Food plants move heavy stainless press moulds between filling tables, presses and racks. The moulds are wet and awkward, and lifting them by hand injures people. The plants need a six-axis industrial robot arm with its own stand and gripper. It works beside the line and is hosed down there every day. Cleaners must be able to strip and clean what gets dirty without a robot technician.

We expect to sell 300 a year. It is a mid-priced machine: buyers compare prices, but a stopped line costs them more than the difference.

The customer's control cabinet stands in a dry room. It supplies 200 V AC power for six servo axes, 90 V DC for their brakes, 24 V DC, and air at 6 bar through 8 mm tube.

We are a machine builder with milling, turning, welding and assembly. Suppliers offer castings in all common metals, forging, gear cutting, heat treatment, sheet work, plastics and rubber moulding, composites, industrial sewing, plating and painting.

| Target or limit | Value |
|---|---|
| Load on the tool flange, gripper included | 50 kg |
| Moulds | up to 25 kg, 160 to 200 mm long, up to 135 mm wide |
| Reach of the wrist centre from the turning axis | at least 1,800 mm, for moulds held 500 to 1,500 mm above the floor |
| Turning | full circle; mould turned 30° either way in plan |
| Speed | main axes 150°/s, wrist axes 220°/s |
| Duty | two shifts; near full stretch for at most a quarter of each cycle |
| Repeatability at the flange | ±0.2 mm |
| Floor space of the fixed parts | 1,850 x 1,400 mm |
| Mass, complete | 1,200 kg |
| Cleaning | daily foam and low-pressure hose; drives and plugs stay dry |
| Power or air fails | arm and mould stay where they are |
| Tool flange | ISO 9409-1-100-6-M8 |
| Safety | ISO 10218-1 |

---

## What the load asks of each axis

The shoulder is the hard case. With the arm level and stretched, I estimate 85 kg at 0.44 m, 115 kg at 0.87 m, 45 kg at 1.4 m, 35 kg at 1.9 m, 15 kg of elbow equipment at 0.95 m and the 50 kg load at 2.35 m. That is about 400 kg m, or 3,900 N m.

The elbow sees about 45 x 0.55 + 35 x 1.02 + 50 x 1.49 = 135 kg m, or 1,320 N m. At the bend axis, a gripper of about 22 kg, a 25 kg mould and the hand itself make about 240 N m. That is with the hand pitched up by some 16°, since the load hangs below the flange's axis.

## Reach without a balancer

The upper arm is 870 long. The wrist centre lies 1,016 ahead of the elbow and 170 above it, so √(1,016² + 170²) = 1,030 away. With the shoulder 150 ahead of the turning axis, the reach is 150 + 870 + 1,030 = 2,050 mm.

A spring balancer could halve the shoulder's load. At a 0.2 m lever it would have to pull about 10 kN, and it would add two pivots and a moving rod where water must be kept out. I use a larger reducer instead. The price is that full stretch exceeds its continuous rating.

The upper arm lies to one side, 235 from the middle plane. A fork would carry the load without twist, but it would enclose the motors. One-sided, the shoulder and elbow motors sit in line with their reducers and come off from the open side.

## Drives

Cycloidal reducers are bought with their main bearings built in. Torque is motor x ratio x 0.85, or the reducer's rating if that is less.

- **J1:** 4.5 kW motor, 93/25 gears and 35:1, giving 1,960 N m. It lifts nothing. Its peak of 4,900 N m on an estimated 720 kg m² reaches 175°/s in about 0.45 s at best, if the motor holds that torque up to full speed.
- **J2:** the same motor at 129:1, giving 3,130 N m rated and 7,825 peak. With 3,900 N m for a quarter of the cycle and half that otherwise, the effective load is about 2,600 N m before acceleration.
- **J3:** 2.5 kW at 129:1, giving 1,570 N m against 1,320.
- **J4 and J5:** 1 kW each, giving 268 and 245 N m against about 240. J5 has the least margin of the wrist axes.
- **J6:** 1 kW, giving 167 N m against about 60.

At 175°/s the three main motors turn at about 3,800 rpm, below their limit of 4,000.

## Wrist motors behind the elbow

Three 5 kg motors at the wrist would load the shoulder with 15 x 9.81 x 1.9 = 280 N m and fatten the part that enters the racks. They sit behind the elbow instead, where they load it with about 100, and drive three concentric shafts through the forearm.

The inner shaft is 15 thick and turns at 355/6 x 57 = 3,400 rpm. Over its free length of about 970 it would whirl near 1,900 rpm. An oil-filled bronze bush partway along cuts the longest span to about 505 and lifts that to about 7,000.

Bevel pairs, set with shims, turn two of the drives onto the bend axis. One ends there; the other goes on through spur gears and a third bevel pair to the flange. The gears are 16MnCr5, hobbed or milled and case-hardened. Only their seats are ground, so the teeth need extra backlash for distortion. On J1 the backlash is 0.25 mm in all at a radius of 116, which after 35:1 becomes 0.14 mm at the flange with the arm stretched.

## Castings

At 300 a year, sand-casting patterns pay and die-casting tools don't. Welded boxes would need stress relief and more machining. Base, turret, upper arm and wrist are grey iron. Elbow housing and forearm are A356, because they are large and hang far out.

The upper arm is a hollow box with walls 15 thick, and the harness enters and leaves it through two windows. With the rear window taken out of the section, J2's full peak gives about 7.83 million N mm x 90 / 12.5 million mm⁴ = 56 MPa in bending. The window's notch, the twist from the 235 offset and fatigue are not in that sum and have to be worked out for a named grade. Draft, core openings and machining stock are part of each shape.

## A full turn that still stops

A fixed dog cannot allow ±180°. On J1 a striker therefore pushes a sliding block along a curved track in the base. If the block starts midway, the two noses meet at 173° and the block travels 8°, so J1 stops at 181°.

Mild-steel cups crumple at the ends of J1, J2 and J3. I estimate 3.4 kJ in a full-speed J1 crash against 3.8 kJ in its cup. But the axis's rated torque, pushing on through the cup's 45 mm, adds 0.6 kJ, and the motor's rotor more. Stretched, J2 brings 2.8 kJ to a cup for 2.7. Both cups must grow, and J3's needs the same sum. To change J1's cup, the arm must come off its stand and the turret off its base.

## Keeping water out

A polished stainless arm would suit the hose, but not a mid-priced machine. I put painted castings in a jacket of 1 mm coated cloth, in seven sections that each open with a zip.

Moving sections lap. The turret's cuff, tied at 400, hangs 16 over the base's, tied at 390. Round necks reach 15 into the arm's sleeve. A pleated gaiter closes the wrist as it bends. Most halves are sewn from several flat pieces, since coated cloth takes no double curve.

Elbow bag and forearm bag each have their own strap, 11.5 wide, on the forearm's collar. On a shared one the forearm bag could come off only with the elbow's, after the valve's box.

The base bag is open at the connector panel. A stainless shroud with a hatch covers the plugs there. Left open towards the column, it would let the hose in from the front, so a 2 mm sheet, cut round stand and base, shuts that side. Below 200 it stays open, for the gussets, the cabinet's lines and the drain.

## Stand

The stand is 304, cut by laser and welded. The column is 508 across with a 10 wall. J2's peak tilts it by 7.83 million x 550 / (193,000 x 485 million) = 0.00005 rad, or 0.1 mm at 2 m. A 300 column with the same wall would tilt five times as much. The mounting face stands 610 above the floor, which puts the shoulder at 1,175, near the middle of the wrist's working heights.

## Holding a wet mould

An air cylinder, bore 63, pushes a rubber-faced plate towards a fixed jaw. They open from 142 to 222, with 152 between the guide rods. At a wet friction of 0.4 the grip is 1,680 x 0.4 x 2 = 1,340 N, or 54 m/s² on 25 kg, gravity included. That friction has to be measured on wet moulds.

The valve keeps its position without current, and a non-return inlet traps the air. But that inlet sits back at the elbow, so with it alone a torn hose would drop the mould. The cylinder's clamping port therefore has its own non-return valve, which air at the opening port unlocks through a short tube. A hand vent on it frees the mould when air is gone; the mould must be propped first. How long the valve holds has to be timed. The cage is welded 304 and open below.

## Lines, assembly and service

Fifteen lines rise through a 60 bore in J1: two for each motor, two tool leads and an air hose. Clips hold them on both sides of each main joint, and loops take up J2 and J3.

The pedestal is anchored first. Turret and base are joined and bolted on, then come upper arm, elbow, forearm and wrist. The two inner shafts are nested on the bench and pushed in from behind. Harness, jacket, gripper and shroud follow. Reducers have a grease inlet on one side and an outlet on the other.

## Check against the brief

- **Flange load, 50 kg:** to be tested with its mass centre on the flange's axis, 290 mm from the flange. That asks 50 x 9.81 x 0.465 = 228 N m of J5's 245. If the hand's own weight, still to be worked out, takes more than the rest, the load must sit closer. Near full stretch J2 holds it only for part of the cycle.
- **Moulds:** size met. The 25 kg is to be tested, as J5 has only about 2 % in hand at the worst pitch.
- **Reach:** met, 2,050 mm. At both height limits the wrist still reaches more than 1,900.
- **Full circle:** met, ±180°. The controller must keep the arm off the shroud.
- **Mould turned 30°:** to be tested. The gripper's conduits hold J4 and J6 together within about 60°.
- **Speed:** missed where J2 lifts at full stretch, otherwise to be tested under load. Gears and motors allow 175°/s on the main axes and at least 250°/s on the wrist, but lifting at full stretch at 150°/s asks 3,900 x 2.62 / 0.85 = 12 kW of J2's 4.5 kW motor for that moment. J2 needs a motor that then gives more than 3,900 / (129 x 0.85) = 36 N m at 3,225 rpm, as speeding up comes on top. Which motor that is, and whether amplifier, plug and lead must grow with it, has to be worked out. J3 likewise asks 4.1 kW of its 2.5 kW motor; if that can't give more than 12 N m at 3,225 rpm, J3 needs a stronger one too.
- **Duty:** to be tested. The arm must not be held at full stretch for long. The J2 reducer's life over two shifts and the motors' temperature under the cloth have to be worked out.
- **Repeatability:** to be tested. J1's backlash alone takes 0.14 mm of the 0.4 mm band; the reducers' own play has to be added.
- **Floor space:** met, 1,646 x 1,220 mm over the hatch knobs.
- **Mass:** met by estimate, 1,008 kg.
- **Cleaning:** to be tested. The laps shed water but are not watertight, the shroud is open below and has slits about 10 wide beside the base's bag, wider at the upper corners, and the cloth holds in motor heat. Stripping by cleaners is missed at the elbow, whose bag comes off only after the valve's box and its leads. It needs a flapped zip through its openings for bracket and leads. How that zip runs over the bracket's spout and past the three lead holes has to be worked out on a sewn pattern.
- **Power or air failure:** to be tested at full stretch. Brakes on all six motors and the trapped air should hold, even if a hose to the gripper tears; how long the grip lasts is to be timed. J2's brake must hold 3,900 / 129 = 30 N m, which its maker has to confirm.
- **Tool flange:** met, six M8 and an 8 H7 dowel hole on 100, recess 63 H7, rim 125 h8.
- **ISO 10218-1:** to be assessed. The stops of J1, J2 and J3 are not adjustable, and the three wrist axes have only software limits. To hold J1, J2 and J3 to smaller angles, each gets a safety-rated limit in the controller. The customer's cabinet has to offer it, and amplifiers and encoders must be rated for it.
- **Price:** not costed; suppliers' quotes are needed before release.

To the buyer: four changes asked for above are not yet in the model that follows: J2's stronger motor, larger stop cups on J1 and J2, encoders on J1, J2 and J3 that are rated for the safety limits, and the elbow bag's flapped zip. Its release waits for all four.

design.py (build123d, millimetres) builds the pieces and their assembly, and ends with product, the parts list, where each made piece names the folder of its shop programs. Its other words: bodies: what moves as one, the first standing still; joins: how the copies of a body hold; joints: a tree, each at 0 in the pose drawn; flexible: thin and springy; stops: copies that meet at the end of a range; loops: pins that close a linkage; couples: gears, screws, belts and cables; followers: pushed along until they touch; cables: drawn only; order: each copy with the way it comes from, and how far; show: about six seconds of the product at work; stands: false if it is held, hung or bolted down; mounted: what a wall, door or bench holds; pushed: stays until it is moved on; slings: cloth or cord fast to two bodies; bends: pressed aside as the other moves; yearly: how many are made in a year; spec: the ratings, loads, sizes and flows of such a product; drives: what moves each axis; tools: tool points with their payload; tolerances: datums, sizes and fits that matter, by piece. Part 1 of 6:

FILE: design.py
"""Six-axis arm for 50 kg in a wash-down jacket, on its stainless pedestal, with valve box and cage gripper."""

import math
from collections import namedtuple
from functools import cache

from build123d import *


# ---------------------------------------------------------------- axes
MOUNT_Z = 610  # mounting face above the floor
J2_X, J2_Z = 150, 565
ARM_L = 870
ELBOW_RISE = 170
FOREARM_L = 1016
FLANGE_L = 175
J2_LEAN = 74.5  # upper arm, back from upright
FOREARM_TILT = 20  # above level; J5 takes it back, so that the flange's axis is level

# Each link has a frame with x along the link and y along the pitch axes.
BASE = Pos(0, 0, MOUNT_Z)
SHOULDER = BASE * Pos(J2_X, 0, J2_Z)
ARM = SHOULDER * Rot(0, -90 - J2_LEAN, 0)
ELBOW = Pos((ARM * Pos(ARM_L, 0, 0)).position) * Rot(0, -FOREARM_TILT, 0)
FORE = ELBOW * Pos(0, 0, ELBOW_RISE)
WRIST = FORE * Pos(FOREARM_L, 0, 0)
HAND = WRIST * Rot(0, FOREARM_TILT, 0)

# Turns that lay a piece's z along another axis.
TO_X, TO_BACK, TO_Y, TO_NEAR, FLIP = Rot(0, 90, 0), Rot(0, -90, 0), Rot(-90, 0, 0), Rot(90, 0, 0), Rot(180, 0, 0)
ON = (Align.CENTER, Align.CENTER, Align.MIN)
UNDER = (Align.CENTER, Align.CENTER, Align.MAX)


def polar(r, angle):
    return r * math.cos(math.radians(angle)), r * math.sin(math.radians(angle))


def block(x0, x1, y0, y1, z0, z1):
    return Solid.make_box(x1 - x0, y1 - y0, z1 - z0, Plane((x0, y0, z0)))


# ---------------------------------------------------------------- features that many pieces share
PITCH = {3: 0.5, 4: 0.7, 5: 0.8, 6: 1, 8: 1.25, 10: 1.5, 12: 1.75, 16: 2, 20: 2.5}
CLEAR = {3: 3.4, 4: 4.5, 5: 5.5, 6: 6.6, 8: 9, 10: 11, 12: 13.5, 16: 17.5, 20: 22}
HEAD = {3: 5.5, 4: 7, 5: 8.5, 6: 10, 8: 13, 10: 16, 12: 18, 16: 24, 20: 30}
SOCKET = {3: 2.5, 4: 3, 5: 4, 6: 5, 8: 6, 10: 8, 12: 10, 16: 14, 20: 17}
LEAD_IN = 0.5  # chamfer on seats, spigots and shaft ends
SLIP = 0.04  # comes off a spigot that slides into its H7 bore
PRESS = 0.09
END_PLAY = 0.6  # of a drive shaft, between its two hubs
SNUG = 0.01  # interference of a bearing ring that turns under its load
SLOT_PLAY = 1  # a dowel's slot is this much longer than it is wide
PAIR_POSITION = 0.02  # the zone within which each hole of a pair of dowels lies
DRILL_POINT = 140
CENTRE = [(0, 0)]


class Ring(namedtuple("Ring", "count circle size length start")):
    """Screws on a bolt circle."""

    @property
    def spots(self):
        return [polar(self.circle / 2, self.start + 360 * k / self.count) for k in range(self.count)]


def grid(wide, high, x=0, y=0):
    return [(x + i * wide / 2, y + j * high / 2) for i, j in ((1, 1), (-1, 1), (-1, -1), (1, -1))]


def spread(at, spots, z=0):
    return [at * Pos(x, y, z) for x, y in spots]


# Machined features, down from the face "at". face, pad: stock taken off above it; spigot: the same, round a spigot that stays;
# drill, ream: through; tap, dowel: blind; jig dowel: the same, with the drill's point; nut: tapped through; bore: flat floor;
# seat: an H7 bore with a lead-in; lead-in: that alone; relief: the back of a flange; slot: blind, along x, with H7 flanks.
# track: a curved slot round z, with round ends.
# raw: the casting's own diameter there, of its hole or its rim; a pad's outline; a track's radius and its angle to each side of y.
Cut = namedtuple("Cut", "kind at spots d depth raw", defaults=(0,))


def tap_drill(size, depth):
    """Diameter and full depth of the hole under a blind thread."""
    return size - PITCH[size], depth + 3 * PITCH[size]


def point_length(d):
    return d / 2 / math.tan(math.radians(DRILL_POINT / 2))


def revolved(points, radius=0):
    """A solid of revolution about z through (r, z) points, its corners rounded."""
    with BuildPart() as solid:
        with BuildSketch(Plane.XZ) as section:
            with BuildLine():
                Polyline(*points, close=True)
            make_face()
            if radius:
                fillet([v for v in section.vertices() if v.X > 0], radius)
        revolve(axis=Axis.Z)
    return solid.part


def curved_slot(width, radius, sweep):
    """sweep: from y to the centre of each round end."""
    with BuildSketch() as slot:
        SlotArc(Edge.make_circle(radius, start_angle=90 - sweep, end_angle=90 + sweep), width)
    return slot.face()


def sector(inside, outside, sweep):
    """A part of a ring, to each side of y."""
    with BuildSketch() as outline:
        with BuildLine():
            arcs = [CenterArc((0, 0), r, 90 - sweep, 2 * sweep) for r in (inside, outside)]
            for end in (0, 1):
                Line(arcs[0] @ end, arcs[1] @ end)
        make_face()
    return outline.sketch


@cache
def cutter(kind, d, depth, raw):
    r = d / 2
    if kind == "tap":
        core, deep = tap_drill(d, depth)
        return revolved([(0, 0), (r, 0), (r, -depth), (core / 2, -depth), (core / 2, -deep), (0, -deep - point_length(core))])
    if kind in ("jig dowel", "blind"):
        return revolved([(0, 0), (r, 0), (r, -depth - 1), (0, -depth - 1 - 0.3 * d)])
    if kind in ("seat", "lead-in"):
        return revolved([(0, 0), (r + LEAD_IN, 0), (r, -LEAD_IN), (r, -depth), (0, -depth)])
    if kind == "spigot":
        return revolved([(r, 0), (raw / 2 + 1, 0), (raw / 2 + 1, depth), (r - LEAD_IN, depth), (r, depth - LEAD_IN)])
    if kind == "relief":
        return band(d, raw + 2, -depth, 0)
    if kind == "slot":
        with BuildSketch() as slot:
            SlotCenterToCenter(SLOT_PLAY, d)
        return Solid.extrude(slot.face(), (0, 0, -depth))
    if kind == "track":
        return Solid.extrude(curved_slot(d, *raw), (0, 0, -depth))
    if kind == "pad":
        return Solid.extrude(Face(raw.offset_2d(1)), (0, 0, depth))
    end = depth if kind == "face" else -depth
    return revolved([(0, 0), (r, 0), (r, end), (0, end)])


def holes(cuts):
    return [at * cutter(c.kind, c.d, c.depth, c.raw) for c in cuts for at in spread(c.at, c.spots)]


def threads(cuts):
    return [{"male": False, "d": c.d, "pitch": PITCH[c.d], "from": tuple(at.position), "to": tuple((at * Pos(0, 0, -c.depth)).position)}
            for c in cuts if c.kind in ("tap", "nut") for at in spread(c.at, c.spots)]


def gauge_hole(at):
    """The two links of each axis have one. The two pins of a setting gauge enter them only at the axis's zero, where its encoder is mastered."""
    return Cut("jig dowel", at, CENTRE, 6, 5)


EYE_REACH = {10: 17, 12: 20.5}  # shanks of DIN 580 eyebolts


def eye_hole(at, size, spots=CENTRE):
    """The thread for an eyebolt, which is taken out again after lifting."""
    return Cut("tap", at, spots, size, EYE_REACH[size] + 1.5)


# A turned piece along z. outer, inner: the first z, then (diameter, z) for each step, with GROUND on a ground one; grooves: (diameter, from, to).
Turned = namedtuple("Turned", "outer inner grooves", defaults=((), ()))
GROUND = True


def contour(steps, side):
    """(r, z) along the steps with the outside corners chamfered; side is 1 for a shaft and -1 for a bore."""
    points, z0, rows = [], steps[0], steps[1:]
    for k, (d, z1, *_) in enumerate(rows):
        drops = [side * (d - rows[j][0]) / 2 if 0 <= j < len(rows) else LEAD_IN for j in (k - 1, k + 1)]
        a, b = (min(max(drop, 0), LEAD_IN) for drop in drops)
        points += [(d / 2 - side * a, z0), (d / 2, z0 + a), (d / 2, z1 - b), (d / 2 - side * b, z1)]
        z0 = z1
    return [p for p, q in zip(points, [None, *points]) if q is None or math.dist(p, q) > 1e-6]


def band(inside, outside, z0, z1):
    return revolved([(inside / 2, z0), (outside / 2, z0), (outside / 2, z1), (inside / 2, z1)])


def turned(shape):
    outer = contour(shape.outer, 1)
    inner = contour(shape.inner, -1) if shape.inner else [(0, outer[0][1]), (0, outer[-1][1])]
    with BuildPart() as piece:
        add(revolved(outer + inner[::-1]))
        for d, z0, z1 in shape.grooves:
            add(band(d, d + 30, z0, z1), mode=Mode.SUBTRACT)
    return piece.part


def rounded(points, radius):
    with BuildSketch() as outline:
        with BuildLine():
            Polyline(*points, close=True)
        make_face()
        fillet(outline.vertices(), radius)
    return outline.sketch


def link_outline(r0, r1, length):
    """Two circles on the x axis and their tangents."""
    lean = math.degrees(math.acos((r0 - r1) / length))
    (x0, y0), (x1, y1) = polar(r0, lean), polar(r1, lean)
    with BuildSketch() as outline:
        with BuildLine():
            ThreePointArc((x0, y0), (-r0, 0), (x0, -y0))
            Line((x0, -y0), (length + x1, -y1))
            ThreePointArc((length + x1, -y1), (length + r1, 0), (length + x1, y1))
            Line((length + x1, y1), (x0, y0))
        make_face()
    return outline.sketch


def folded(points, thickness, radius):
    """The section of a bent sheet. The points follow its outside, and every bend turns left."""
    ways = [(Vector(b) - Vector(a)).normalized() for a, b in zip(points, points[1:])]
    lefts = [Vector(-w.Y, w.X) for w in (ways[0], *ways, ways[-1])]
    inside = [Vector(p) + (a + b) * (thickness / (1 + a.dot(b))) for p, a, b in zip(points, lefts, lefts[1:])]
    with BuildSketch() as section:
        with BuildLine():
            FilletPolyline(*points, radius=radius + thickness)
            FilletPolyline(*inside, radius=radius)
            Line(points[0], inside[0])
            Line(points[-1], inside[-1])
        make_face()
    return section.sketch


# Involute teeth of 20 degrees, the first on the x axis.
# They are cut to size before hardening, as the shop neither grinds nor hones teeth. The backlash of each gear, and of each pair of splines, has 0.05 in it for the quench
Teeth = namedtuple("Teeth", "module count backlash")
PRESSURE_ANGLE = 20
SPLINE_ADDENDUM, SPLINE_DEDENDUM = 0.8, 1.2  # of the teeth in a splined hub, in modules


def tip_d(teeth):
    return teeth.module * (teeth.count + 2)


def root_d(teeth):
    return teeth.module * (teeth.count - 2.5)


def hub_bore(spline):
    return round(spline.module * (spline.count - 2 * SPLINE_ADDENDUM), 1)


def half_tooth(teeth, r):
    """Half the angle that a tooth takes up at that radius."""
    pitch_r = teeth.module * teeth.count / 2
    base_r = pitch_r * math.cos(math.radians(PRESSURE_ANGLE))
    rolled = [math.tan(a) - a for a in (math.acos(min(base_r / q, 1)) for q in (pitch_r, r))]
    return math.degrees((math.pi * teeth.module / 2 - teeth.backlash) / (2 * pitch_r) + rolled[0] - rolled[1])


@cache
def toothed(teeth, hub=False):
    """The outline of a gear or a splined shaft, or of the hole in the hub that fits it."""
    pitch_r, low, high = teeth.module * teeth.count / 2, root_d(teeth) / 2, tip_d(teeth) / 2 + 0.1
    if hub:
        teeth, low, high = teeth._replace(backlash=-teeth.backlash), hub_bore(teeth) / 2 - 0.1, pitch_r + SPLINE_DEDENDUM * teeth.module
    foot = max(low, pitch_r * math.cos(math.radians(PRESSURE_ANGLE)))
    step, edges = 360 / teeth.count, []
    for k in range(teeth.count):
        for side in (-1, 1):
            edges.append(Edge.make_three_point_arc(*[polar(r, k * step + side * half_tooth(teeth, r)) for r in (foot, 0.6 * foot + 0.4 * high, high)]))
            if foot > low:
                edges.append(Edge.make_line(*[polar(r, k * step + side * half_tooth(teeth, r)) for r in (low, foot)]))
        edges.append(Edge.make_three_point_arc(*[polar(high, k * step + side * half_tooth(teeth, high)) for side in (-1, 0, 1)]))
        edges.append(Edge.make_three_point_arc(*[polar(low, (k + 0.5) * step + side * (step / 2 - half_tooth(teeth, low))) for side in (-1, 0, 1)]))
    return Face(Wire(edges))


def tooth_gaps(teeth, z0, z1):
    """What the hob takes away between two heights."""
    return Solid.extrude(Pos(0, 0, z0) * Face(Wire.make_circle(tip_d(teeth) / 2 + 0.5), [toothed(teeth).outer_wire()]), (0, 0, z1 - z0))


def spline_hole(spline, z0, z1):
    return Solid.extrude(Pos(0, 0, z0) * toothed(spline, hub=True), (0, 0, z1 - z0))


# ---------------------------------------------------------------- standard parts
# Blackened screws are of class 12.9, stainless ones A2-70; all but those of lid and hatch are set with thread locker. Ball bearings are sealed on both sides.
BEARINGS = {"6900": (10, 22, 6), "6002": (15, 32, 9), "6906": (30, 47, 9), "6908": (40, 62, 12), "6909": (45, 68, 12), "6812": (60, 78, 10)}
CIRCLIPS = {10: (9.6, 1, 1.8, 3.3, 1.5, 2.4), 18: (17, 1.2, 2.4, 3.9, 2, 3.6), 40: (37.5, 1.75, 4.4, 6, 2.5, 5.6)}  # DIN 471: groove, thickness, width, lugs, plier holes, gap
LARGE_WASHERS = {5: (5.3, 15, 1.2), 8: (8.4, 24, 2), 12: (13, 37, 3)}  # ISO 7093
HEX_HEADS = {12: (18, 7.5), 20: (30, 12.5)}


@cache
def make_screw(size, length):
    with BuildPart() as screw:
        Cylinder(HEAD[size] / 2, size, align=ON)
        Cylinder(size / 2, length, align=UNDER)
        chamfer(screw.edges().sort_by(Axis.Z)[-1], size / 10)
        chamfer(screw.edges().sort_by(Axis.Z)[0], 0.5)
        with BuildSketch(Plane.XY.offset(size)):
            RegularPolygon(SOCKET[size] / 2, 6, major_radius=False)
        extrude(amount=-0.55 * size, mode=Mode.SUBTRACT)
    return screw.part


def ring_of_screws(at, ring, z=0):
    return [place * make_screw(ring.size, ring.length) for place in spread(at, ring.spots, z)]


@cache
def make_bolt(size, length):
    flats, height = HEX_HEADS[size]
    with BuildPart() as bolt:
        with BuildSketch():
            RegularPolygon(flats / 2, 6, major_radius=False)
        extrude(amount=height)
        Cylinder(size / 2, length, align=UNDER)
        chamfer(bolt.edges().sort_by(Axis.Z)[0], 0.6)
    return bolt.part


@cache
def make_washer(bore, outside, thickness):
    with BuildPart() as washer:
        Cylinder(outside / 2, thickness, align=ON)
        Hole(bore / 2)
    return washer.part


@cache
def make_inner_ring(name):
    bore, outside, width = BEARINGS[name]
    with BuildPart() as ring:
        Cylinder((bore + 0.32 * (outside - bore)) / 2, width, align=ON)
        Hole(bore / 2)
    return ring.part


@cache
def make_outer_ring(name):
    bore, outside, width = BEARINGS[name]
    with BuildPart() as ring:
        add(band(outside - 0.25 * (outside - bore), outside, 0, width))
        add(band(bore + 0.32 * (outside - bore) + 0.06, outside - 1, 0.3, width - 0.3))  # balls, cage and seals, as one ring
    return ring.part


@cache
def make_circlip(shaft):
    groove, thickness, width, lug, hole, gap = CIRCLIPS[shaft]
    r, lug_x = groove / 2, gap / 2 + hole
    with BuildPart() as clip:
        with BuildSketch() as flat:
            with Locations((0, 0.2 * width)):
                Circle(r + 0.8 * width)  # it thins toward its lugs
            with Locations((-lug_x, -0.6 * r), (lug_x, -0.6 * r)):
                Rectangle(2 * hole, r + lug, align=(Align.CENTER, Align.MAX))
            Circle(r + lug, mode=Mode.INTERSECT)
            Circle(r, mode=Mode.SUBTRACT)
            Rectangle(gap, r + 2 * lug, align=(Align.CENTER, Align.MAX), mode=Mode.SUBTRACT)
            fillet(flat.vertices(), 0.15 * width)
            with Locations([(x, -math.sqrt((r + lug - hole) ** 2 - lug_x**2)) for x in (-lug_x, lug_x)]):
                Circle(hole / 2, mode=Mode.SUBTRACT)
        extrude(amount=thickness)
    return clip.part


@cache
def make_lip_seal(shaft, outside, width):
    r, room = shaft / 2, (outside - shaft) / 2
    case = [(0.93, 0), (1, 0.1), (1, 0.9), (0.93, 1), (0.76, 1), (0.72, 0.95), (0.72, 0.28)]
    lip = [(0.3, 0.28), (0.25, 0.42), (0.36, 0.56), (0.36, 0.88), (0.23, 0.95), (0, 0.72), (0.205, 0.28), (0.22, 0)]
    return revolved([(r + a * room, b * width) for a, b in case] + [(r + a * width, b * width) for a, b in lip])


@cache
def make_o_ring(bore, cord):
    with BuildPart() as ring:
        Torus((bore + cord) / 2, cord / 2)
    return ring.part


NIPPLE_THREAD, NIPPLE_REACH = 6, 5.5


@cache
def make_grease_nipple():
    with BuildPart() as nipple:
        add(revolved([(0, -NIPPLE_REACH), (NIPPLE_THREAD / 2, -NIPPLE_REACH), (NIPPLE_THREAD / 2, 3), (2.2, 4), (2.2, 6), (3.25, 7.5), (2.2, 10), (0, 10)]))
        with BuildSketch():
            RegularPolygon(3.5, 6, major_radius=False)
        extrude(amount=3)
    return nipple.part


PLUG_REACH = 6
OUTLET_THREAD, OUTLET_PLUG_L = 12, 12  # the grease outlets of the three main reducers


def grease_outlet(at, depth):
    return [Cut("blind", at, CENTRE, OUTLET_THREAD - PITCH[OUTLET_THREAD], depth), Cut("tap", at, CENTRE, OUTLET_THREAD, OUTLET_PLUG_L + 2)]


@cache
def make_set_screw(size, length):
    with BuildPart() as grub:
        Cylinder(size / 2, length, align=UNDER)
        with BuildSketch():
            RegularPolygon(size / 4, 6, major_radius=False)
        extrude(amount=-length / 2, mode=Mode.SUBTRACT)
    return grub.part


WAVE_WASHER, WAVE_HIGH, WAVE_SQUEEZE = (52.3, 61.6, 0.7), 2.8, 0.2  # for a 62 bearing seat, 120 N


def make_wave_washer():
    bore, outside, thickness = WAVE_WASHER
    wave = (WAVE_HIGH - thickness) / 2
    rims = [Edge.make_spline([(*polar(d / 2, angle), wave + polar(wave, 3 * angle)[0]) for angle in range(0, 360, 10)], periodic=True) for d in (bore, outside)]
    with BuildPart() as washer:
        extrude(Face.make_surface_from_curves(*rims), amount=thickness, dir=(0, 0, 1))
    return washer.part


@cache
def make_lock_nut(thread):
    with BuildPart() as nut:
        with BuildSketch():
            RegularPolygon(thread / 2 + 3, 6, major_radius=False)
            Circle(thread / 2, mode=Mode.SUBTRACT)
        extrude(amount=5)
    return nut.part


Clip = namedtuple("Clip", "bore rise")
RISER_CLIP, HARNESS_CLIP = Clip(37, 42), Clip(28, 35)  # drawn tight on the fifteen lines through J1, and on the eleven that go on from there
CLIP_THREAD, CLIP_STUD, CLIP_W = 8, 14, 20


def clip_hole(at):
    return Cut("tap", at, CENTRE, CLIP_THREAD, CLIP_STUD + 2)


@cache
def make_harness_clip(size):
    """A rubber-lined clamp on a stud; the harness runs along x."""
    with BuildPart() as clip:
        add(turned(Turned([-CLIP_STUD, (CLIP_THREAD, 0), (14, size.rise)])))
        with Locations(Pos(0, 0, size.rise) * TO_X):
            Cylinder(size.bore / 2 + 5, CLIP_W)
            Box(8, size.bore + 32, CLIP_W)  # lugs for its two screws
            Hole(size.bore / 2)
    return clip.part


LUG_T, LUG_L = 1, 18.5
TOOTHED_WASHER = (6.4, 11, 0.7)  # drawn flat and plain


def make_earth_lug():
    with BuildPart() as lug:
        add([band(6.4, 12, 0, LUG_T), block(5, 13, -2.4, 2.4, 0, LUG_T)])
        with Locations(Pos(0, 0, 2.85) * TO_X):
            add(band(3.6, 5.6, 12.2, LUG_L))
    return lug.part


@cache
def make_grommet(hole, bore, wall):
    return turned(Turned([-wall - 2, (hole + 5, -wall), (hole, 0), (hole + 5, 2)], [-wall - 2, (bore, 2)]))


GLAND_PITCH, GLAND_TAIL = 1.5, 7


@cache
def make_gland(thread, outside, length, bore, wall):
    """A gland, conduit fitting or bulkhead union, on a wall whose outside is z = 0."""
    with BuildPart() as gland:
        Cylinder(outside / 2, length, align=ON)
        fillet(gland.edges().sort_by(Axis.Z)[-1], (outside - bore) / 4)
        Cylinder(thread / 2, wall + GLAND_TAIL, align=UNDER)
        with BuildSketch():
            RegularPolygon(max(thread + 4, outside + 1) / 2, 6, major_radius=False)
        extrude(amount=5)
        Hole(bore / 2)
    return gland.part


# ---------------------------------------------------------------- servo motors: flange face on z = 0, shaft toward +z
Motor = namedtuple("Motor", "name square flange pilot ring shaft reach collar key end_screw length brake encoder cap torque grams")
LARGE_MOTOR = Motor("AC servo motor 200 V 4.5 kW at 1500 rpm, 4000 rpm at most, 28.6 N m at 35 A, 72 N m at 88 A, 174 flange, with 90 V spring brake and absolute encoder",
                    174, 18, 114.3, Ring(4, 200, 12, 35, 45), 32, 70, 12, (10, 8, 50), 12, 215, 55, 45, 96, 28.6, 27000)
MIDDLE_MOTOR = Motor("AC servo motor 200 V 2.5 kW at 1500 rpm, 4000 rpm at most, 15.9 N m at 20 A, 40 N m at 49 A, 130 flange, with 90 V spring brake and absolute encoder",
                     130, 14, 110, Ring(4, 145, 8, 30, 45), 24, 55, 8, (8, 7, 40), 8, 165, 42, 38, 84, 15.9, 14000)
SMALL_MOTOR = Motor("AC servo motor 200 V 1 kW at 2400 rpm, 5000 rpm at most, 4 N m at 6.2 A, 12 N m at 19 A, 90 flange, with 90 V spring brake and absolute encoder",
                    90, 10, 80, Ring(4, 100, 6, 20, 45), 19, 40, 4, (6, 6, 28), 8, 142, 36, 33, 66, 4, 5000)
MOTOR_PILOT_L = 3
CORD, THIN_CORD = 2.5, 1.5  # of O-rings
GROOVES = {CORD: (2, 3.4), THIN_CORD: (1.15, 2)}  # depth and width
GROOVE_DEEP, GROOVE_WIDE = GROOVES[CORD]
KEY_SEAT = {6: (3.5, 2.8), 8: (4, 3.3), 10: (5, 3.3)}  # DIN 6885, by width: depth in the shaft and in the hub
PLUG_D, PLUG_L = 24, 14


def motor_room(motor):
    """Bore of the frame, and the heights between which the winding lies."""
    return 0.84 * motor.square, -motor.length + motor.brake + 10, -motor.flange - 4


def motor_seal_d(motor):
    return round(motor.pilot) + 3


def key_z(motor):
    return (motor.collar + motor.reach) / 2


def frame_outline(motor):
    with BuildSketch() as outline:
        Rectangle(motor.square, motor.square)
        chamfer(outline.vertices(), 0.16 * motor.square)
        with Locations(motor.ring.spots):
            Circle(0.75 * HEAD[motor.ring.size], mode=Mode.SUBTRACT)
    return outline.sketch


@cache
def make_motor_frame(motor):
    bore, low, high = motor_room(motor)
    groove = motor_seal_d(motor) + CORD
    with BuildPart() as frame:
        with BuildSketch():
            RectangleRounded(motor.square, motor.square, motor.square / 10)
        extrude(amount=-motor.flange)
        extrude(frame_outline(motor), amount=motor.brake - motor.length)
        add(turned(Turned([-1, (motor.pilot - SLIP, MOTOR_PILOT_L)])))
        add([band(0, bore, low, high), band(groove - GROOVE_WIDE, groove + GROOVE_WIDE, -GROOVE_DEEP, 0)], mode=Mode.SUBTRACT)
        Hole(motor.shaft / 2 + 3.03)
        add(holes([Cut("drill", Pos(), motor.ring.spots, CLEAR[motor.ring.size], motor.flange)]), mode=Mode.SUBTRACT)
    return frame.part


@cache
def make_motor_stator(motor):
    bore, low, high = motor_room(motor)
    with BuildPart() as stator:
        add(band(0.56 * bore, bore, low + 14, high - 14))
        add(band(0.64 * bore, 0.9 * bore, low + 3, high - 3))  # end windings
    return stator.part


def rotor_cuts(motor):
    return [Cut("tap", Pos(0, 0, motor.reach), CENTRE, motor.end_screw, 2.5 * motor.end_screw)]


@cache
def make_motor_rotor(motor):
    bore, low, high = motor_room(motor)
    with BuildPart() as rotor:
        add(turned(Turned([-motor.length - 12, (12, -motor.length + 4), (motor.shaft + 6, low + 0.05), (motor.shaft + 14, low + 14), (0.56 * bore - 1.5, high - 14),
                           (motor.shaft + 14, high - 0.05), (motor.shaft + 6, motor.collar), (motor.shaft - 0.02, motor.reach)])))
        add(band(0, 0.6 * motor.square, low - 19, low - 15))  # brake disc
        add(key_place(motor) * make_key(*motor.key), mode=Mode.SUBTRACT)
        add(holes(rotor_cuts(motor)), mode=Mode.SUBTRACT)
    return rotor.part


def power_socket(motor):
    """Where the power and brake lead plugs in, on the back of the brake beside the encoder."""
    return Pos(0, -(motor.square - PLUG_D * motor.square / 174) / 2 + 1, -motor.length - PLUG_L)


def encoder_socket(motor):
    return Pos(-motor.cap / 2 - PLUG_L, 0, -motor.length - motor.encoder / 2)


@cache
def make_motor_brake(motor):
    top = motor.brake - motor.length
    with BuildPart() as brake:
        extrude(Pos(0, 0, top) * frame_outline(motor), amount=-motor.brake)
        add(band(0, 0.64 * motor.square, top - 9.3, top), mode=Mode.SUBTRACT)
        Hole(motor.shaft / 2 + 4, motor.length)
        with Locations(power_socket(motor)):
            Cylinder(PLUG_D * motor.square / 348 - 1, PLUG_L, align=ON)
    return brake.part


@cache
def make_motor_encoder(motor):
    with BuildPart() as encoder:
        with Locations((0, 0, -motor.length)):
            Cylinder(motor.cap / 2 - 1, motor.encoder, align=UNDER)
            fillet(encoder.edges().sort_by(Axis.Z)[0], 6)
            Cylinder(7, 14, align=UNDER, mode=Mode.SUBTRACT)
        with Locations(encoder_socket(motor) * TO_X):
            Cylinder(8, PLUG_L + 4, align=ON)
    return encoder.part


def key_place(motor):
    return Pos(motor.shaft / 2 - KEY_SEAT[motor.key[0]][0], 0, key_z(motor)) * TO_X


@cache
def make_key(width, height, length):
    with BuildPart() as key:
        with BuildSketch():
            SlotOverall(length, width)
        extrude(amount=height)
    return key.part


def keyway_top(motor):
    return motor.shaft / 2 + KEY_SEAT[motor.key[0]][1]


def keyway(motor, z0, z1):
    return block(0, keyway_top(motor), -motor.key[0] / 2, motor.key[0] / 2, z0, z1)


# ---------------------------------------------------------------- reducers: the case's flange seats on z = 0
# back, front: the case's ends; rear, out: the carrier's; bolted: 0 for tapped holes in the output face, 1 or -1 for bolts through the carrier with their heads at that end
# dowels: a pilot centres each carrier on its link, one dowel clocks it, and the grip of the screws carries the torque
# ways: where grease passes the discs and crank bearings on its way to the output face, drawn as plain holes; seal: bore and cord of the O-ring in that face
Reducer = namedtuple("Reducer", "name outside flange body back front ring carrier rear out out_ring dowels bolted pilot input ratio rated grams ways seal")
J1_REDUCER = Reducer("cycloidal reducer, hollow, RV-200C class, 35 to 1, 1960 N m", 345, 30, 284, -40, 55, Ring(16, 315, 12, 50, 11.25),
                     260, -38, 62, Ring(9, 205, 16, 55, 0), Ring(1, 205, 10, 20, 180), 0, 0, 104, 35, 1960, 55000, Ring(3, 145, 20, 0, 0), (175, CORD))
J2_REDUCER = Reducer("cycloidal reducer, RV-320E class, 129 to 1, 3130 N m", 325, 35, 274, -50, 63, Ring(16, 300, 12, 55, 11.25),
                     245, -48, 70, Ring(12, 195, 16, 55, 15), Ring(1, 195, 10, 20, 0), 0, 0, 48, 129, 3130, 45000, Ring(3, 80, 20, 0, 90), (132, CORD))
J3_REDUCER = Reducer("cycloidal reducer, RV-160E class, 129 to 1, 1570 N m", 280, 25, 228, -48, 48, Ring(12, 256, 12, 45, 15),
                     204, -46, 55, Ring(12, 165, 12, 50, 15), Ring(1, 165, 10, 20, 0), 0, 0, 40, 129, 1570, 27000, J2_REDUCER.ways, J2_REDUCER.seal)
J4_REDUCER = Reducer("cycloidal reducer, hollow, size 140, 67 to 1, 268 N m", 140, 14, 110, -10, 46, Ring(12, 127, 6, 35, 0),
                     100, -10, 50, Ring(8, 82, 6, 65, 22.5), Ring(1, 82, 6, 16, 0), -1, 70, 56, 67, 268, 3900, Ring(2, 82, 6, 0, 90), (92, THIN_CORD))
J5_REDUCER = Reducer("cycloidal reducer, RV-25N class, 81 to 1, 245 N m", 133, 22, 110, -19, 22, Ring(12, 122, 5, 35, 15),
                     94, -24, 24, Ring(8, 76, 6, 50, 22.5), Ring(1, 76, 6, 16, 0), 1, 66, 26, 81, 245, 3800, Ring(2, 76, 6, 0, 90), (86, THIN_CORD))
J6_REDUCER = Reducer("cycloidal reducer, size 120, 57 to 1, 167 N m", 123, 10, 100, -10, 32, Ring(12, 112, 5, 20, 15),
                     90, -8, 36, Ring(6, 77, 6, 20, 0), Ring(1, 77, 6, 16, 90), 0, 60, 26, 57, 167, 3000, Ring(2, 48, 6, 0, 150), (64, THIN_CORD))
PILOT_L = 3
SEAL_Z = -6  # the O-ring on the case's spigot


def case_cuts(reducer):
    return [Cut("drill", Pos(0, 0, reducer.flange), reducer.ring.spots, CLEAR[reducer.ring.size], reducer.flange)]


def head_sink(ring):
    return ring.size + 1


def carrier_face(reducer):
    """The face of the carrier that its screws enter."""
    return Pos(0, 0, reducer.rear) * FLIP if reducer.bolted < 0 else Pos(0, 0, reducer.out)


def output_face(reducer):
    """The face of the carrier that lies on the next link."""
    return Pos(0, 0, reducer.rear) * FLIP if reducer.bolted > 0 else Pos(0, 0, reducer.out)


def dowel_holes(at, dowels, room=1):
    """Half of each dowel enters here. It bottoms in the piece that it is pressed into, and has room under it in the other."""
    return Cut("dowel", at, dowels.spots, dowels.size, dowels.length / 2 + room)


def ring_of_dowels(at, dowels):
    return [place * make_dowel(dowels.size, dowels.length) for place in spread(at, dowels.spots, -dowels.length / 2)]


def clocking_slot(at, dowel):
    """A link takes its carrier's dowel in a slot that points at the axis, so that the dowel leaves the centring to the pilot."""
    return Cut("slot", at * Rot(0, 0, dowel.start), [(dowel.circle / 2, 0)], dowel.size, dowel.length / 2 + 1)


def carrier_cuts(reducer):
    ring, at = reducer.out_ring, carrier_face(reducer)
    if reducer.bolted:
        return [Cut("bore", at, ring.spots, HEAD[ring.size] + 1, head_sink(ring)), Cut("drill", at, ring.spots, CLEAR[ring.size], reducer.out - reducer.rear)]
    return [Cut("tap", at, ring.spots, ring.size, 2 * ring.size + 3)]


def disc_room(reducer, play):
    """The waist between the two main bearings, where the case's pin ring reaches in to the discs."""
    third = (reducer.front - reducer.back) / 3
    return band(0.95 * reducer.carrier - 2 * play, reducer.carrier + 1, reducer.back + third - play, reducer.front - third + play)


def make_reducer_case(reducer):
    steps = [reducer.back, (reducer.body - SLIP, 0), (reducer.outside, reducer.flange)] + [(reducer.body, reducer.front)] * (reducer.front > reducer.flange)
    groove = (reducer.body - 2 * GROOVE_DEEP, SEAL_Z - GROOVE_WIDE / 2, SEAL_Z + GROOVE_WIDE / 2)
    with BuildPart() as case:
        add(turned(Turned(steps, [reducer.back, (reducer.carrier + 0.1, reducer.front)], [groove])))
        add(disc_room(reducer, 0))
        add(holes(case_cuts(reducer)), mode=Mode.SUBTRACT)
    return case.part


def make_reducer_carrier(reducer, bore=0):
    """bore: what stays open of the middle at the output face, where that is less than the input needs."""
    groove, (deep, wide) = sum(reducer.seal), GROOVES[reducer.seal[1]]
    with BuildPart() as carrier:
        add(turned(Turned([reducer.rear, (reducer.carrier - SLIP, reducer.out)])))
        add(disc_room(reducer, 0.05), mode=Mode.SUBTRACT)
        add([band(0, reducer.input + 0.1, reducer.rear, reducer.out - (0 if reducer.pilot else 12)), band(0, reducer.input + 6.1, -0.05, 5.05)], mode=Mode.SUBTRACT)
        if bore:
            Hole(bore / 2)
        if reducer.pilot:
            add(holes([Cut("seat", output_face(reducer), CENTRE, reducer.pilot, PILOT_L)]), mode=Mode.SUBTRACT)
        add(output_face(reducer) * band(groove - wide, groove + wide, -deep, 0), mode=Mode.SUBTRACT)
        with Locations(reducer.ways.spots):
            Hole(reducer.ways.size / 2)
        add(holes([*carrier_cuts(reducer), dowel_holes(output_face(reducer), reducer.dowels, 0)]), mode=Mode.SUBTRACT)
    return carrier.part


def input_blank(reducer, inner):
    """The input shaft with the ring of its own bearing."""
    return turned(Turned([inner[0], (reducer.input, 0), (reducer.input + 6, 5), (reducer.input, inner[-1][1])], inner))


def make_keyed_input(reducer, motor, face):
    """face: the motor's flange face, along the reducer's axis."""
    with BuildPart() as gear:
        add(input_blank(reducer, [face + motor.collar, (motor.shaft, face + motor.reach + 2), (12, reducer.out - 16)]))
        add(keyway(motor, face, face + motor.reach), mode=Mode.SUBTRACT)
    return gear.part


# ---------------------------------------------------------------- pedestal: welded stainless steel
FLOOR_W, PLATE_T = 1220, 20
EDGE_BREAK = 0.3
PAD_W = 90
FLOOR_Z = 2 * PLATE_T  # top of the floor plate
ANCHOR_D = 22
ANCHORS = grid(FLOOR_W - PAD_W, FLOOR_W - PAD_W)
COLUMN_D = 508
COLUMN_WALL = 10
COLUMN_L = MOUNT_Z - PLATE_T - FLOOR_Z
TOP_W = 600
VENT_D = 60
GUSSET_L, GUSSET_T, GUSSET_TOE = 265, 10, 8
BASE_BOLTS = grid(460, 460)
BASE_BOLT, BASE_BOLT_L = 20, 50
TOP_PLATE_CUTS = [Cut("nut", Pos(0, 0, PLATE_T), BASE_BOLTS, BASE_BOLT, PLATE_T)]

SHROUD_T, SHROUD_BEND = 2, 3
SHROUD_W = 900
SHROUD_FRONT, SHROUD_BACK, SHROUD_TOP = -270, -1010, 900
SHROUD_KNEE_Z, SHROUD_HEEL = 455, (-595, 100)
SHROUD_FOLDS = [(SHROUD_FRONT, SHROUD_TOP), (SHROUD_BACK, SHROUD_TOP), (SHROUD_BACK, SHROUD_KNEE_Z), SHROUD_HEEL]
# A sheet shuts the side towards the column, from above the gussets. It is cut round the top plate and the base's jacket: width, from, to
SHEET_Z, SHEET_OPENINGS = 200, [(608, 586, 614), (584, 600, 815)]
HATCH_W, HATCH_H, HATCH_Z, HATCH_LAP, HATCH_CORNER = 860, 390, 675, 45, 20
HATCH_KNOBS = grid(HATCH_W - HATCH_LAP, 320)
KNOB_THREAD, KNOB_STUD = 5, 8
CLINCH_HOLE = 6.4  # for an M5 clinch nut
RAIL_LEG, RAIL_T = 50, 5
RAIL_L = SHROUD_FRONT - SHROUD_HEEL[0]
FOOT_L, FOOT_D, FOOT_BOLT, FOOT_BOLT_L = 30, 20, 12, 50
FOOT_PITCH, FOOT_OUT = 186, 26
RAIL_X = (SHROUD_FRONT + SHROUD_HEEL[0]) / 2
FEET = grid(FOOT_PITCH, SHROUD_W + 2 * FOOT_OUT, RAIL_X)
FLOOR_PLATE_CUTS = [Cut("nut", Pos(0, 0, PLATE_T), FEET, FOOT_BOLT, PLATE_T)]
RAIL_CUTS = [Cut("drill", Pos(0, 0, RAIL_T), [(-FOOT_PITCH / 2, FOOT_OUT), (FOOT_PITCH / 2, FOOT_OUT)], CLEAR[FOOT_BOLT], RAIL_T)]
SHROUD_FOOT = Turned([0, (FOOT_D, FOOT_L)], [0, (13, FOOT_L)])
HATCH = Location(Plane((SHROUD_BACK, 0, HATCH_Z), x_dir=(0, -1, 0), z_dir=(-1, 0, 0)))


def make_floor_plate():
    with BuildPart() as plate:
        with BuildSketch():
            RectangleRounded(FLOOR_W, FLOOR_W, 6)
            with Locations(ANCHORS):
                Circle(ANCHOR_D / 2, mode=Mode.SUBTRACT)
            Circle(VENT_D / 2, mode=Mode.SUBTRACT)
        extrude(amount=PLATE_T)
        add(holes(FLOOR_PLATE_CUTS), mode=Mode.SUBTRACT)
        chamfer(plate.faces().filter_by(Plane.XY).edges(), EDGE_BREAK)
    return plate.part


@cache
def make_floor_pad():
    with BuildPart() as pad:
        with BuildSketch():
            RectangleRounded(PAD_W, PAD_W, 6)
            Circle(ANCHOR_D / 2, mode=Mode.SUBTRACT)
        extrude(amount=PLATE_T)
    return pad.part


def make_column():
    with BuildPart() as column:
        Cylinder(COLUMN_D / 2, COLUMN_L, align=ON)
        Hole(COLUMN_D / 2 - COLUMN_WALL)
    return column.part


@cache
def make_gusset():
    with BuildPart() as gusset:
        with BuildSketch():
            Polygon((0, 0), (GUSSET_L, 0), (GUSSET_L, GUSSET_TOE), (GUSSET_TOE, GUSSET_L), (0, GUSSET_L), align=None)
        extrude(amount=GUSSET_T)
    return gusset.part


def make_top_plate():
    with BuildPart() as plate:
        with BuildSketch():
            RectangleRounded(TOP_W, TOP_W, 6)
            Circle(VENT_D / 2, mode=Mode.SUBTRACT)
        extrude(amount=PLATE_T)
        chamfer(plate.faces().filter_by(Plane.XY).edges(), EDGE_BREAK)
        add(holes(TOP_PLATE_CUTS), mode=Mode.SUBTRACT)
    return plate.part


def make_shroud_wrap():
    with BuildPart() as wrap:
        extrude(Plane.XZ * folded(SHROUD_FOLDS, SHROUD_T, SHROUD_BEND), amount=SHROUD_W / 2 - SHROUD_T, both=True)
        with BuildSketch(Plane(HATCH)):
            RectangleRounded(HATCH_W - 2 * HATCH_LAP, HATCH_H - 2 * HATCH_LAP, HATCH_CORNER)
            with Locations(HATCH_KNOBS):
                Circle(CLINCH_HOLE / 2)
        extrude(amount=-SHROUD_T, mode=Mode.SUBTRACT)
    return wrap.part


@cache
def make_shroud_side():
    with BuildPart() as side:
        extrude(rounded([*SHROUD_FOLDS, (SHROUD_FRONT, SHROUD_HEEL[1])], SHROUD_BEND + SHROUD_T), amount=SHROUD_T)
        chamfer(side.faces().filter_by(Plane.XY).edges(), EDGE_BREAK)
    return side.part


def make_shroud_front():
    top = SHROUD_TOP - SHROUD_T
    with BuildPart() as front:
        with BuildSketch(Plane.YZ.offset(SHROUD_FRONT - SHROUD_T)):
            with Locations((0, (SHEET_Z + top) / 2)):
                Rectangle(SHROUD_W - 2 * SHROUD_T, top - SHEET_Z)
            for wide, z0, z1 in SHEET_OPENINGS:
                with Locations((0, (z0 + z1) / 2)):
                    Rectangle(wide, z1 - z0, mode=Mode.SUBTRACT)
        extrude(amount=SHROUD_T)
        chamfer(front.faces().filter_by(Plane.YZ).edges(), EDGE_BREAK)
    return front.part


def make_shroud_hatch():
    with BuildPart() as hatch:
        with BuildSketch():
            RectangleRounded(HATCH_W, HATCH_H, 10)
            with Locations(HATCH_KNOBS):
                Circle(CLEAR[KNOB_THREAD] / 2 + 0.5, mode=Mode.SUBTRACT)
        extrude(amount=SHROUD_T)
        chamfer(hatch.faces().filter_by(Plane.XY).edges(), EDGE_BREAK)
    return hatch.part


@cache
def make_shroud_rail():
    with BuildPart() as rail:
        with BuildSketch(Plane.YZ):
            Polygon((0, 0), (RAIL_LEG, 0), (RAIL_LEG, RAIL_T), (RAIL_T, RAIL_T), (RAIL_T, RAIL_LEG), (0, RAIL_LEG), align=None)
        extrude(amount=RAIL_L / 2, both=True)
        chamfer(rail.faces().filter_by(Plane.YZ).edges(), EDGE_BREAK)
        add(holes(RAIL_CUTS), mode=Mode.SUBTRACT)
    return rail.part


@cache
def make_shroud_foot():
    return turned(SHROUD_FOOT)


@cache
def make_hatch_knob():
    with BuildPart() as knob:
        add(turned(Turned([-KNOB_STUD, (KNOB_THREAD, 0), (12, 12), (25, 24)])))
        with PolarLocations(14.5, 7):
            Hole(4)
    return knob.part


@cache
def make_clinch_nut():
    with BuildPart() as nut:
        Cylinder(4.35, 2, align=ON)
        Cylinder(CLINCH_HOLE / 2, 0.9, align=UNDER)
        Hole(2.5)
    return nut.part


# ---------------------------------------------------------------- castings: the jacket hides them all
STOCK = 4  # on machined faces
DRAFT = 2
PRINT_L = 45  # core prints
SLOPE = math.tan(math.radians(DRAFT))


def crowned(r, z, way):
    """The end of a round core whose axis lies in the parting: a shallow cone, for draft."""
    return [(0, z + way * r * SLOPE), (r, z)][::-way]


def drafted(outline, near, far):
    """An outline in x and z, drawn out to both sides of the parting y = 0."""
    with BuildPart() as solid:
        extrude(Plane.XZ * outline, amount=near, taper=DRAFT)
        extrude(Plane.XZ * outline, amount=-far, taper=DRAFT)
    return solid.part


def gabled(body, z0, z1):
    """A round body about z, its ends sloping back from the parting y = 0 by one degree."""
    with BuildPart() as solid:
        with BuildSketch(Plane.XZ):
            with Locations((0, (z0 + z1) / 2)):
                Rectangle(2 * DRUM_D, z1 - z0)
        extrude(amount=DRUM_D, taper=1, both=True)
        add(body, mode=Mode.INTERSECT)
    return solid.part


def motor_seat(at, motor, depth, cored):
    ring = motor.ring
    return [Cut("seat", at, CENTRE, motor.pilot, depth, cored), Cut("tap", at, ring.spots, ring.size, ring.length - motor.flange + 3)]


def in_line_motor_seat(at, motor, wall, cored):
    """The pilot's bore is cut from the reducer's side, in one set-up with its seat."""
    seat, screws = motor_seat(at, motor, 1, cored)
    return [Cut("bore", at * FLIP * Pos(0, 0, wall), CENTRE, motor.pilot, wall + STOCK + 1, cored), seat._replace(kind="lead-in"), screws]


def case_seat(at, reducer, cored):
    ring = reducer.ring
    return [Cut("seat", at, CENTRE, reducer.body, 2 - reducer.back, cored), Cut("tap", at, ring.spots, ring.size, ring.length - reducer.flange + 2 * PITCH[ring.size])]


# ---------------------------------------------------------------- base and J1
DRUM_D, SKIRT_D = 390, 400  # base drum and turret skirt, where the jacket's cuffs are tied; the upper cuff hangs over the lower
J1_SEAT_Z = 240  # the turret's underside
J1_OUT_Z = J1_SEAT_Z - J1_REDUCER.out
DECK_T = 28  # under the heads of a main reducer's output screws
DECK_Z = J1_OUT_Z - DECK_T
RECESS = 5  # a main reducer's carrier is centred this deep
BASE_L, BASE_W, BASE_FOOT_T, BASE_H = 535, 550, 27, 236
BASE_WALL = 12
PANEL_X, PANEL_Z, PANEL_W, PANEL_H, PANEL_T = -312, 86, 300, 130, 5
MOUTH_W, MOUTH_H = 258, 90
AIR_X, AIR_THREAD = 45, 14
PANEL_SCREWS = grid(PANEL_W - 22, PANEL_H - 20) + [(AIR_X, PANEL_H / 2 - 10), (AIR_X, 10 - PANEL_H / 2)]
PANEL = Location(Plane((PANEL_X, 0, PANEL_Z), x_dir=(0, -1, 0), z_dir=(-1, 0, 0)))
PIPE_D, PIPE_BORE, PIPE_COLLAR, PIPE_COLLAR_L, PIPE_TOP = 70, 60, 79, 8, 342
PIPE_RING_Z = J1_OUT_Z + 6  # an O-ring seals the pipe in the reducer's carrier
CABLE_PIPE = Turned([DECK_Z, (PIPE_D + PRESS, J1_OUT_Z - PIPE_COLLAR_L), (PIPE_COLLAR, J1_OUT_Z), (PIPE_D, PIPE_TOP)], [DECK_Z, (PIPE_BORE, PIPE_TOP)],
                    [(PIPE_D - 2 * GROOVE_DEEP, PIPE_RING_Z - GROOVE_WIDE / 2, PIPE_RING_Z + GROOVE_WIDE / 2)])
PIPE_MOUTHS = [Pos(0, 0, DECK_Z) * FLIP, Pos(0, 0, PIPE_TOP)]
BASE_CLIP = Pos(-150, 0, DECK_Z - STOCK) * FLIP
EARTH_SINK = 2
EARTH = Pos(-120, 85, DECK_Z - STOCK + EARTH_SINK) * FLIP * Rot(0, 0, 180)  # a spot face under the deck, masked against the paint
# The track of J1's stop lies in the floor of the reducer's well, over a rib under the deck. A post stands in each of its round ends
WELL_Z = J1_OUT_Z + RECESS
TRACK_R, TRACK_W, TRACK_DEEP, TRACK_SWEEP = 156, 40, 33, 50
TRACK_ANGLE = 22.5  # of its middle, clear of the grease outlet
TRACK_Z = WELL_Z - TRACK_DEEP
TRACK = Pos(0, 0, TRACK_Z) * Rot(0, 0, TRACK_ANGLE - 90)
RIB_R, RIB_T, RIB_SWEEP, RIB_CORNER, RIB_FILLET = 122, 24, 64, 16, 4
J1_CUP_AIM = 12  # inward from the tangent, so that a straight cup lies in the curve
J1_POSTS = [TRACK * Rot(0, 0, side * TRACK_SWEEP) * Pos(0, TRACK_R) * Rot(0, 0, 90 - side * (90 + J1_CUP_AIM)) for side in (-1, 1)]
J1_POST_SCREW, J1_POST_GRIP = Ring(1, 22, 6, 35, 180), 25
DRAIN_D, DRAIN_SLOPE, TRACK_DRAIN_SLOPE = 12, 20, 5
DRAINS = [Rot(0, 0, angle) * Pos(DRUM_D / 2 + 8, 0, mouth) * Rot(0, 90 + slope, 0)  # from the floors of the track and the well
          for angle, mouth, slope in ((0, TRACK_Z + 2, TRACK_DRAIN_SLOPE), *((side * 105, WELL_Z - 9, DRAIN_SLOPE) for side in (1, -1)))]
SUMP_D = 168  # spent grease gathers here under the reducer, and leaves between two of its screws
J1_OUTLET = Rot(0, 0, -60) * Pos(DRUM_D / 2 + 2.5, 0, J1_OUT_Z - PIPE_COLLAR_L - 2) * TO_X
BASE_EYES, BASE_EYE = grid(340, 460), 16  # the whole arm, folded, hangs on four DIN 580 eyebolts of 700 kg each
BASE_JIG_CUTS = [clip_hole(BASE_CLIP), Cut("tap", EARTH, CENTRE, 6, 13), *[Cut("drill", at, CENTRE, DRAIN_D, 48) for at in DRAINS], *grease_outlet(J1_OUTLET, 118),
                 gauge_hole(Pos(0, -DRUM_D / 2 - 1, 200) * TO_NEAR),
                 *[Cut("tap", at, J1_POST_SCREW.spots, J1_POST_SCREW.size, J1_POST_SCREW.length - J1_POST_GRIP + 2) for at in J1_POSTS]]

BASE_FOOT_CUTS = [
    Cut("face", FLIP, CENTRE, 900, STOCK),
    Cut("bore", Pos(0, 0, BASE_FOOT_T + 2), BASE_BOLTS + BASE_EYES, 44, 2),
    Cut("drill", Pos(0, 0, BASE_FOOT_T), BASE_BOLTS, CLEAR[BASE_BOLT], BASE_FOOT_T),
    Cut("nut", Pos(0, 0, BASE_FOOT_T), BASE_EYES, BASE_EYE, BASE_FOOT_T),
]
BASE_CUTS = [
    Cut("bore", Pos(0, 0, DECK_Z - STOCK) * FLIP, J1_REDUCER.out_ring.spots, 28, STOCK),
    Cut("drill", Pos(0, 0, DECK_Z) * FLIP, J1_REDUCER.out_ring.spots, CLEAR[16], DECK_T + RECESS),
    Cut("seat", Pos(0, 0, J1_OUT_Z + RECESS), CENTRE, J1_REDUCER.carrier, RECESS, PIPE_BORE),
    Cut("bore", Pos(0, 0, J1_OUT_Z), CENTRE, SUMP_D, PIPE_COLLAR_L, PIPE_BORE),
    Cut("seat", Pos(0, 0, J1_OUT_Z - PIPE_COLLAR_L), CENTRE, PIPE_D, DECK_T, PIPE_BORE),
    clocking_slot(Pos(0, 0, J1_OUT_Z), J1_REDUCER.dowels),
    Cut("track", TRACK * Pos(0, 0, TRACK_DEEP + STOCK), CENTRE, TRACK_W, TRACK_DEEP + STOCK, (TRACK_R, TRACK_SWEEP)),
    Cut("bore", EARTH * Pos(0, 0, EARTH_SINK), CENTRE, 40, EARTH_SINK),
    Cut("face", PANEL, CENTRE, 400, 20),
    Cut("tap", PANEL, PANEL_SCREWS, 6, 15),
]


def base_body():
    r, back = DRUM_D / 2, PANEL_X - STOCK - 1.8
    with BuildPart() as body:
        with BuildSketch(Plane.XY.offset(-STOCK)):
            RectangleRounded(BASE_L, BASE_W, 45)
            with Locations((0, BASE_W / 2 + 243), (0, -BASE_W / 2 - 243), (BASE_L / 2 + 250, 0)):
                Circle(300, mode=Mode.SUBTRACT)  # scallops between the feet
        extrude(amount=STOCK + BASE_FOOT_T + 2, taper=DRAFT)
        add(revolved([(0, 0), (r + 16, 0), (r + 16, BASE_FOOT_T), (r + 8, BASE_FOOT_T + 12), (r, BASE_H - 22), (r - 0.5, BASE_H), (0, BASE_H)]))
        with BuildSketch(Plane.XY.offset(-STOCK)):  # connector box
            with Locations((back / 2, 0)):
                RectangleRounded(-back, PANEL_W + 14, 8)
        extrude(amount=STOCK + PANEL_Z + PANEL_H / 2 + 2, taper=1.1)
        add(revolved([(0, J1_OUT_Z + RECESS), (r - 17, J1_OUT_Z + RECESS), (r - 13, BASE_H + 20), (0, BASE_H + 20)], 6), mode=Mode.SUBTRACT)  # well for the reducer
        extrude(TRACK * Pos(0, 0, TRACK_DEEP) * curved_slot(TRACK_W - 2 * STOCK, TRACK_R, TRACK_SWEEP), amount=STOCK - TRACK_DEEP, taper=DRAFT, mode=Mode.SUBTRACT)
        fillet(body.edges(Select.LAST).group_by(Axis.Z)[0], RIB_FILLET)
    return body.part


def track_rib():
    with BuildPart() as rib:
        with BuildSketch(Plane(TRACK)) as outline:
            add(sector(RIB_R, DRUM_D / 2 + RIB_CORNER, RIB_SWEEP))
            fillet(outline.vertices(), RIB_CORNER)
        extrude(amount=-RIB_T, taper=DRAFT)
        fillet(rib.faces().sort_by(Axis.Z)[0].edges(), RIB_FILLET)
    return rib.part


def base_core():
    r = DRUM_D / 2 - BASE_WALL
    with BuildPart() as core:
        add(revolved([(0, -PRINT_L), (r + 4, -PRINT_L), (r + 7, -STOCK), (r + 2, DECK_Z - STOCK - 10), (r - 8, DECK_Z - STOCK), (PIPE_BORE / 2 + 1, DECK_Z - STOCK), (PIPE_BORE / 2 - 2, BASE_H), (0, BASE_H)]))
        add(track_rib(), mode=Mode.SUBTRACT)
        fillet(core.edges(Select.NEW), RIB_FILLET)
        with BuildSketch(Plane(PANEL).offset(20)):
            RectangleRounded(MOUTH_W, MOUTH_H, 12)
        extrude(amount=-60)
        with BuildSketch(Plane.XY.offset(-STOCK)):
            with Locations((PANEL_X + 22, 0)):
                RectangleRounded(220, PANEL_W - 20, 14, align=(Align.MIN, Align.CENTER))
        extrude(amount=PANEL_Z + PANEL_H / 2 - 10, taper=1.1)
    return core.part


def make_base():
    with BuildPart() as base:
        add(base_body())
        add(base_core(), mode=Mode.SUBTRACT)
        add(holes(BASE_FOOT_CUTS + BASE_CUTS + BASE_JIG_CUTS), mode=Mode.SUBTRACT)
    return base.part


def make_cable_pipe():
    return turned(CABLE_PIPE)


@cache
def make_pipe_grommet():
    return turned(Turned([-10, (PIPE_BORE - 0.2, 0), (PIPE_BORE + 6, 3)], [-10, (PIPE_BORE - 3, 3)]))


# Bulkhead housings of size 32 B for the power lead and 16 B for the signal lead, the encoder batteries, and the air inlet.
Housing = namedtuple("Housing", "x cutout flange screws size")
POWER_HOUSING, SIGNAL_HOUSING = HOUSINGS = Housing(-84, (72, 86), (90, 124), grid(65, 110), 5), Housing(4, (35, 86), (43, 113), grid(32, 103), 4)
CONNECTOR_T, LEVER_OUT = 4, 7
BATTERY_X, BATTERY_SIZE, BATTERY_SCREWS = 93, (64, 64, 56), grid(50, 74)
CONNECTOR_PANEL_CUTS = [Cut("nut", Pos(x, 0, PANEL_T), screws, size, PANEL_T) for x, *_, screws, size in (*HOUSINGS, (BATTERY_X, BATTERY_SCREWS, 4))]


def make_connector_panel():
    with BuildPart() as panel:
        with BuildSketch():
            RectangleRounded(PANEL_W, PANEL_H, 6)
            with Locations(PANEL_SCREWS):
                Circle(CLEAR[6] / 2, mode=Mode.SUBTRACT)
            for housing in HOUSINGS:
                with Locations((housing.x, 0)):
                    RectangleRounded(*housing.cutout, 3, mode=Mode.SUBTRACT)
            with Locations((BATTERY_X, 0)):
                RectangleRounded(BATTERY_SIZE[0] + 1, BATTERY_SIZE[1] + 1, 3, mode=Mode.SUBTRACT)
            with Locations((AIR_X, 0)):
                Circle(AIR_THREAD / 2 + 0.2, mode=Mode.SUBTRACT)
        extrude(amount=PANEL_T)
        add(holes(CONNECTOR_PANEL_CUTS), mode=Mode.SUBTRACT)
    return panel.part


def make_connector(housing):
    (wide, high), body = housing.cutout, housing.flange[0]
    with BuildPart() as connector:
        with BuildSketch():
            RectangleRounded(*housing.flange, 4)
            with Locations(housing.screws):
                Circle(CLEAR[housing.size] / 2, mode=Mode.SUBTRACT)
        extrude(amount=CONNECTOR_T)
        with BuildSketch():
            RectangleRounded(body, 93, 5)
        extrude(amount=28)
        with BuildSketch(Plane.XY.offset(14)):
            with GridLocations(0, 60, 1, 2):
                RectangleRounded(body + 2 * LEVER_OUT, 34, 3)  # the two locking levers
        extrude(amount=12)
        with BuildSketch(Plane.XY.offset(28)):
            RectangleRounded(wide, high, 3)
        extrude(amount=-14, mode=Mode.SUBTRACT)
        Box(wide - 8, high - 9, 12, align=UNDER)  # the insert's crimp side
    return connector.part


def make_battery_box():
    with BuildPart() as box:
        with BuildSketch():
            RectangleRounded(BATTERY_SIZE[0] + 8, BATTERY_SIZE[1] + 20, 4)
            with Locations(BATTERY_SCREWS):
                Circle(CLEAR[4] / 2, mode=Mode.SUBTRACT)
        extrude(amount=CONNECTOR_T)
        with BuildSketch(Plane.XY.offset(12)):
            RectangleRounded(*BATTERY_SIZE[:2], 6)
        extrude(amount=-BATTERY_SIZE[2] - 12)
    return box.part


J1_WHEEL_TEETH, J1_PINION_TEETH = Teeth(2.5, 93, 0.15), Teeth(2.5, 25, 0.1)
J1_CENTRES = J1_WHEEL_TEETH.module * (J1_WHEEL_TEETH.count + J1_PINION_TEETH.count) / 2
J1_INPUT_Z = 286  # top of the reducer's centre gear, which carries the wheel
J1_MOTOR_Z = 368
J1_WHEEL_RING, J1_WEB_T, J1_FACE = Ring(6, 90, 6, 25, 0), 12, 25
J1_WHEEL = Turned([-PILOT_L, (tip_d(J1_WHEEL_TEETH), J1_FACE - PILOT_L)],
                  [-PILOT_L, (J1_REDUCER.input, 0, GROUND), (PIPE_D + 6, J1_WEB_T), (190, J1_FACE - PILOT_L)])
J1_WHEEL_CUTS = [Cut("drill", Pos(0, 0, J1_WEB_T), J1_WHEEL_RING.spots, CLEAR[6], J1_WEB_T)]
J1_INPUT_CUTS = [Cut("tap", Pos(0, 0, J1_SEAT_Z - J1_INPUT_Z) * FLIP, J1_WHEEL_RING.spots, 6, 16)]
J1_PINION_FACE = (J1_MOTOR_Z - J1_INPUT_Z + PILOT_L - J1_FACE - 2, J1_MOTOR_Z - J1_INPUT_Z + PILOT_L + 1)
NIP = 0.5  # a hub stands this far past its shaft, so that the end screw clamps it


def pinion_shape(motor, teeth, face, hub):
    """A motor pinion: it sits against the shaft's collar, and the end screw's washer lies in a counterbore if the teeth stand further out."""
    seat = motor.reach + NIP
    outer = [motor.collar, (hub, face[0]), (tip_d(teeth), face[1])] + [(hub, seat)] * (face[1] < seat)
    return Turned(outer, [motor.collar, (motor.shaft, seat, GROUND)] + [(LARGE_WASHERS[motor.end_screw][1] + 4, face[1])] * (face[1] > seat))


def pinion(shape, motor, teeth, face):
    with BuildPart() as gear:
        add(turned(shape))
        add(tooth_gaps(teeth, *face), mode=Mode.SUBTRACT)
        add(keyway(motor, motor.collar, motor.reach + NIP), mode=Mode.SUBTRACT)
    return gear.part


J1_PINION = pinion_shape(LARGE_MOTOR, J1_PINION_TEETH, J1_PINION_FACE, 52)


def make_j1_pinion():
    return pinion(J1_PINION, LARGE_MOTOR, J1_PINION_TEETH, J1_PINION_FACE)


def make_j1_wheel():
    with BuildPart() as wheel:
        add(turned(J1_WHEEL))
        add(tooth_gaps(J1_WHEEL_TEETH, -PILOT_L, J1_FACE - PILOT_L), mode=Mode.SUBTRACT)
        add(holes(J1_WHEEL_CUTS), mode=Mode.SUBTRACT)
    return wheel.part


def make_j1_input():
    with BuildPart() as gear:
        add(input_blank(J1_REDUCER._replace(input=J1_REDUCER.input - SLIP), [J1_SEAT_Z - J1_INPUT_Z, (PIPE_D + 4, 20)]))
        add(holes(J1_INPUT_CUTS), mode=Mode.SUBTRACT)
    return gear.part


# ---------------------------------------------------------------- turret and J2
J2_OUT_Y, J3_OUT_Y = 206, 170  # the output faces of the J2 and J3 reducers
J2_SEAT_Y, J3_SEAT_Y = J2_OUT_Y - J2_REDUCER.out, J3_OUT_Y - J3_REDUCER.out
MOTOR_Y = -10  # the flange faces of the J2 and J3 motors
SKIRT_Z, SKIRT_TOP, CHAMBER_Z, TURRET_DECK_Z = 245, 302, 316, 334
PIPE_SEAL = (PIPE_D, 90, 10)
J1_SEAT = Pos(0, 0, J1_SEAT_Z) * FLIP
J1_MOTOR = Pos(-J1_CENTRES, 0, J1_MOTOR_Z)
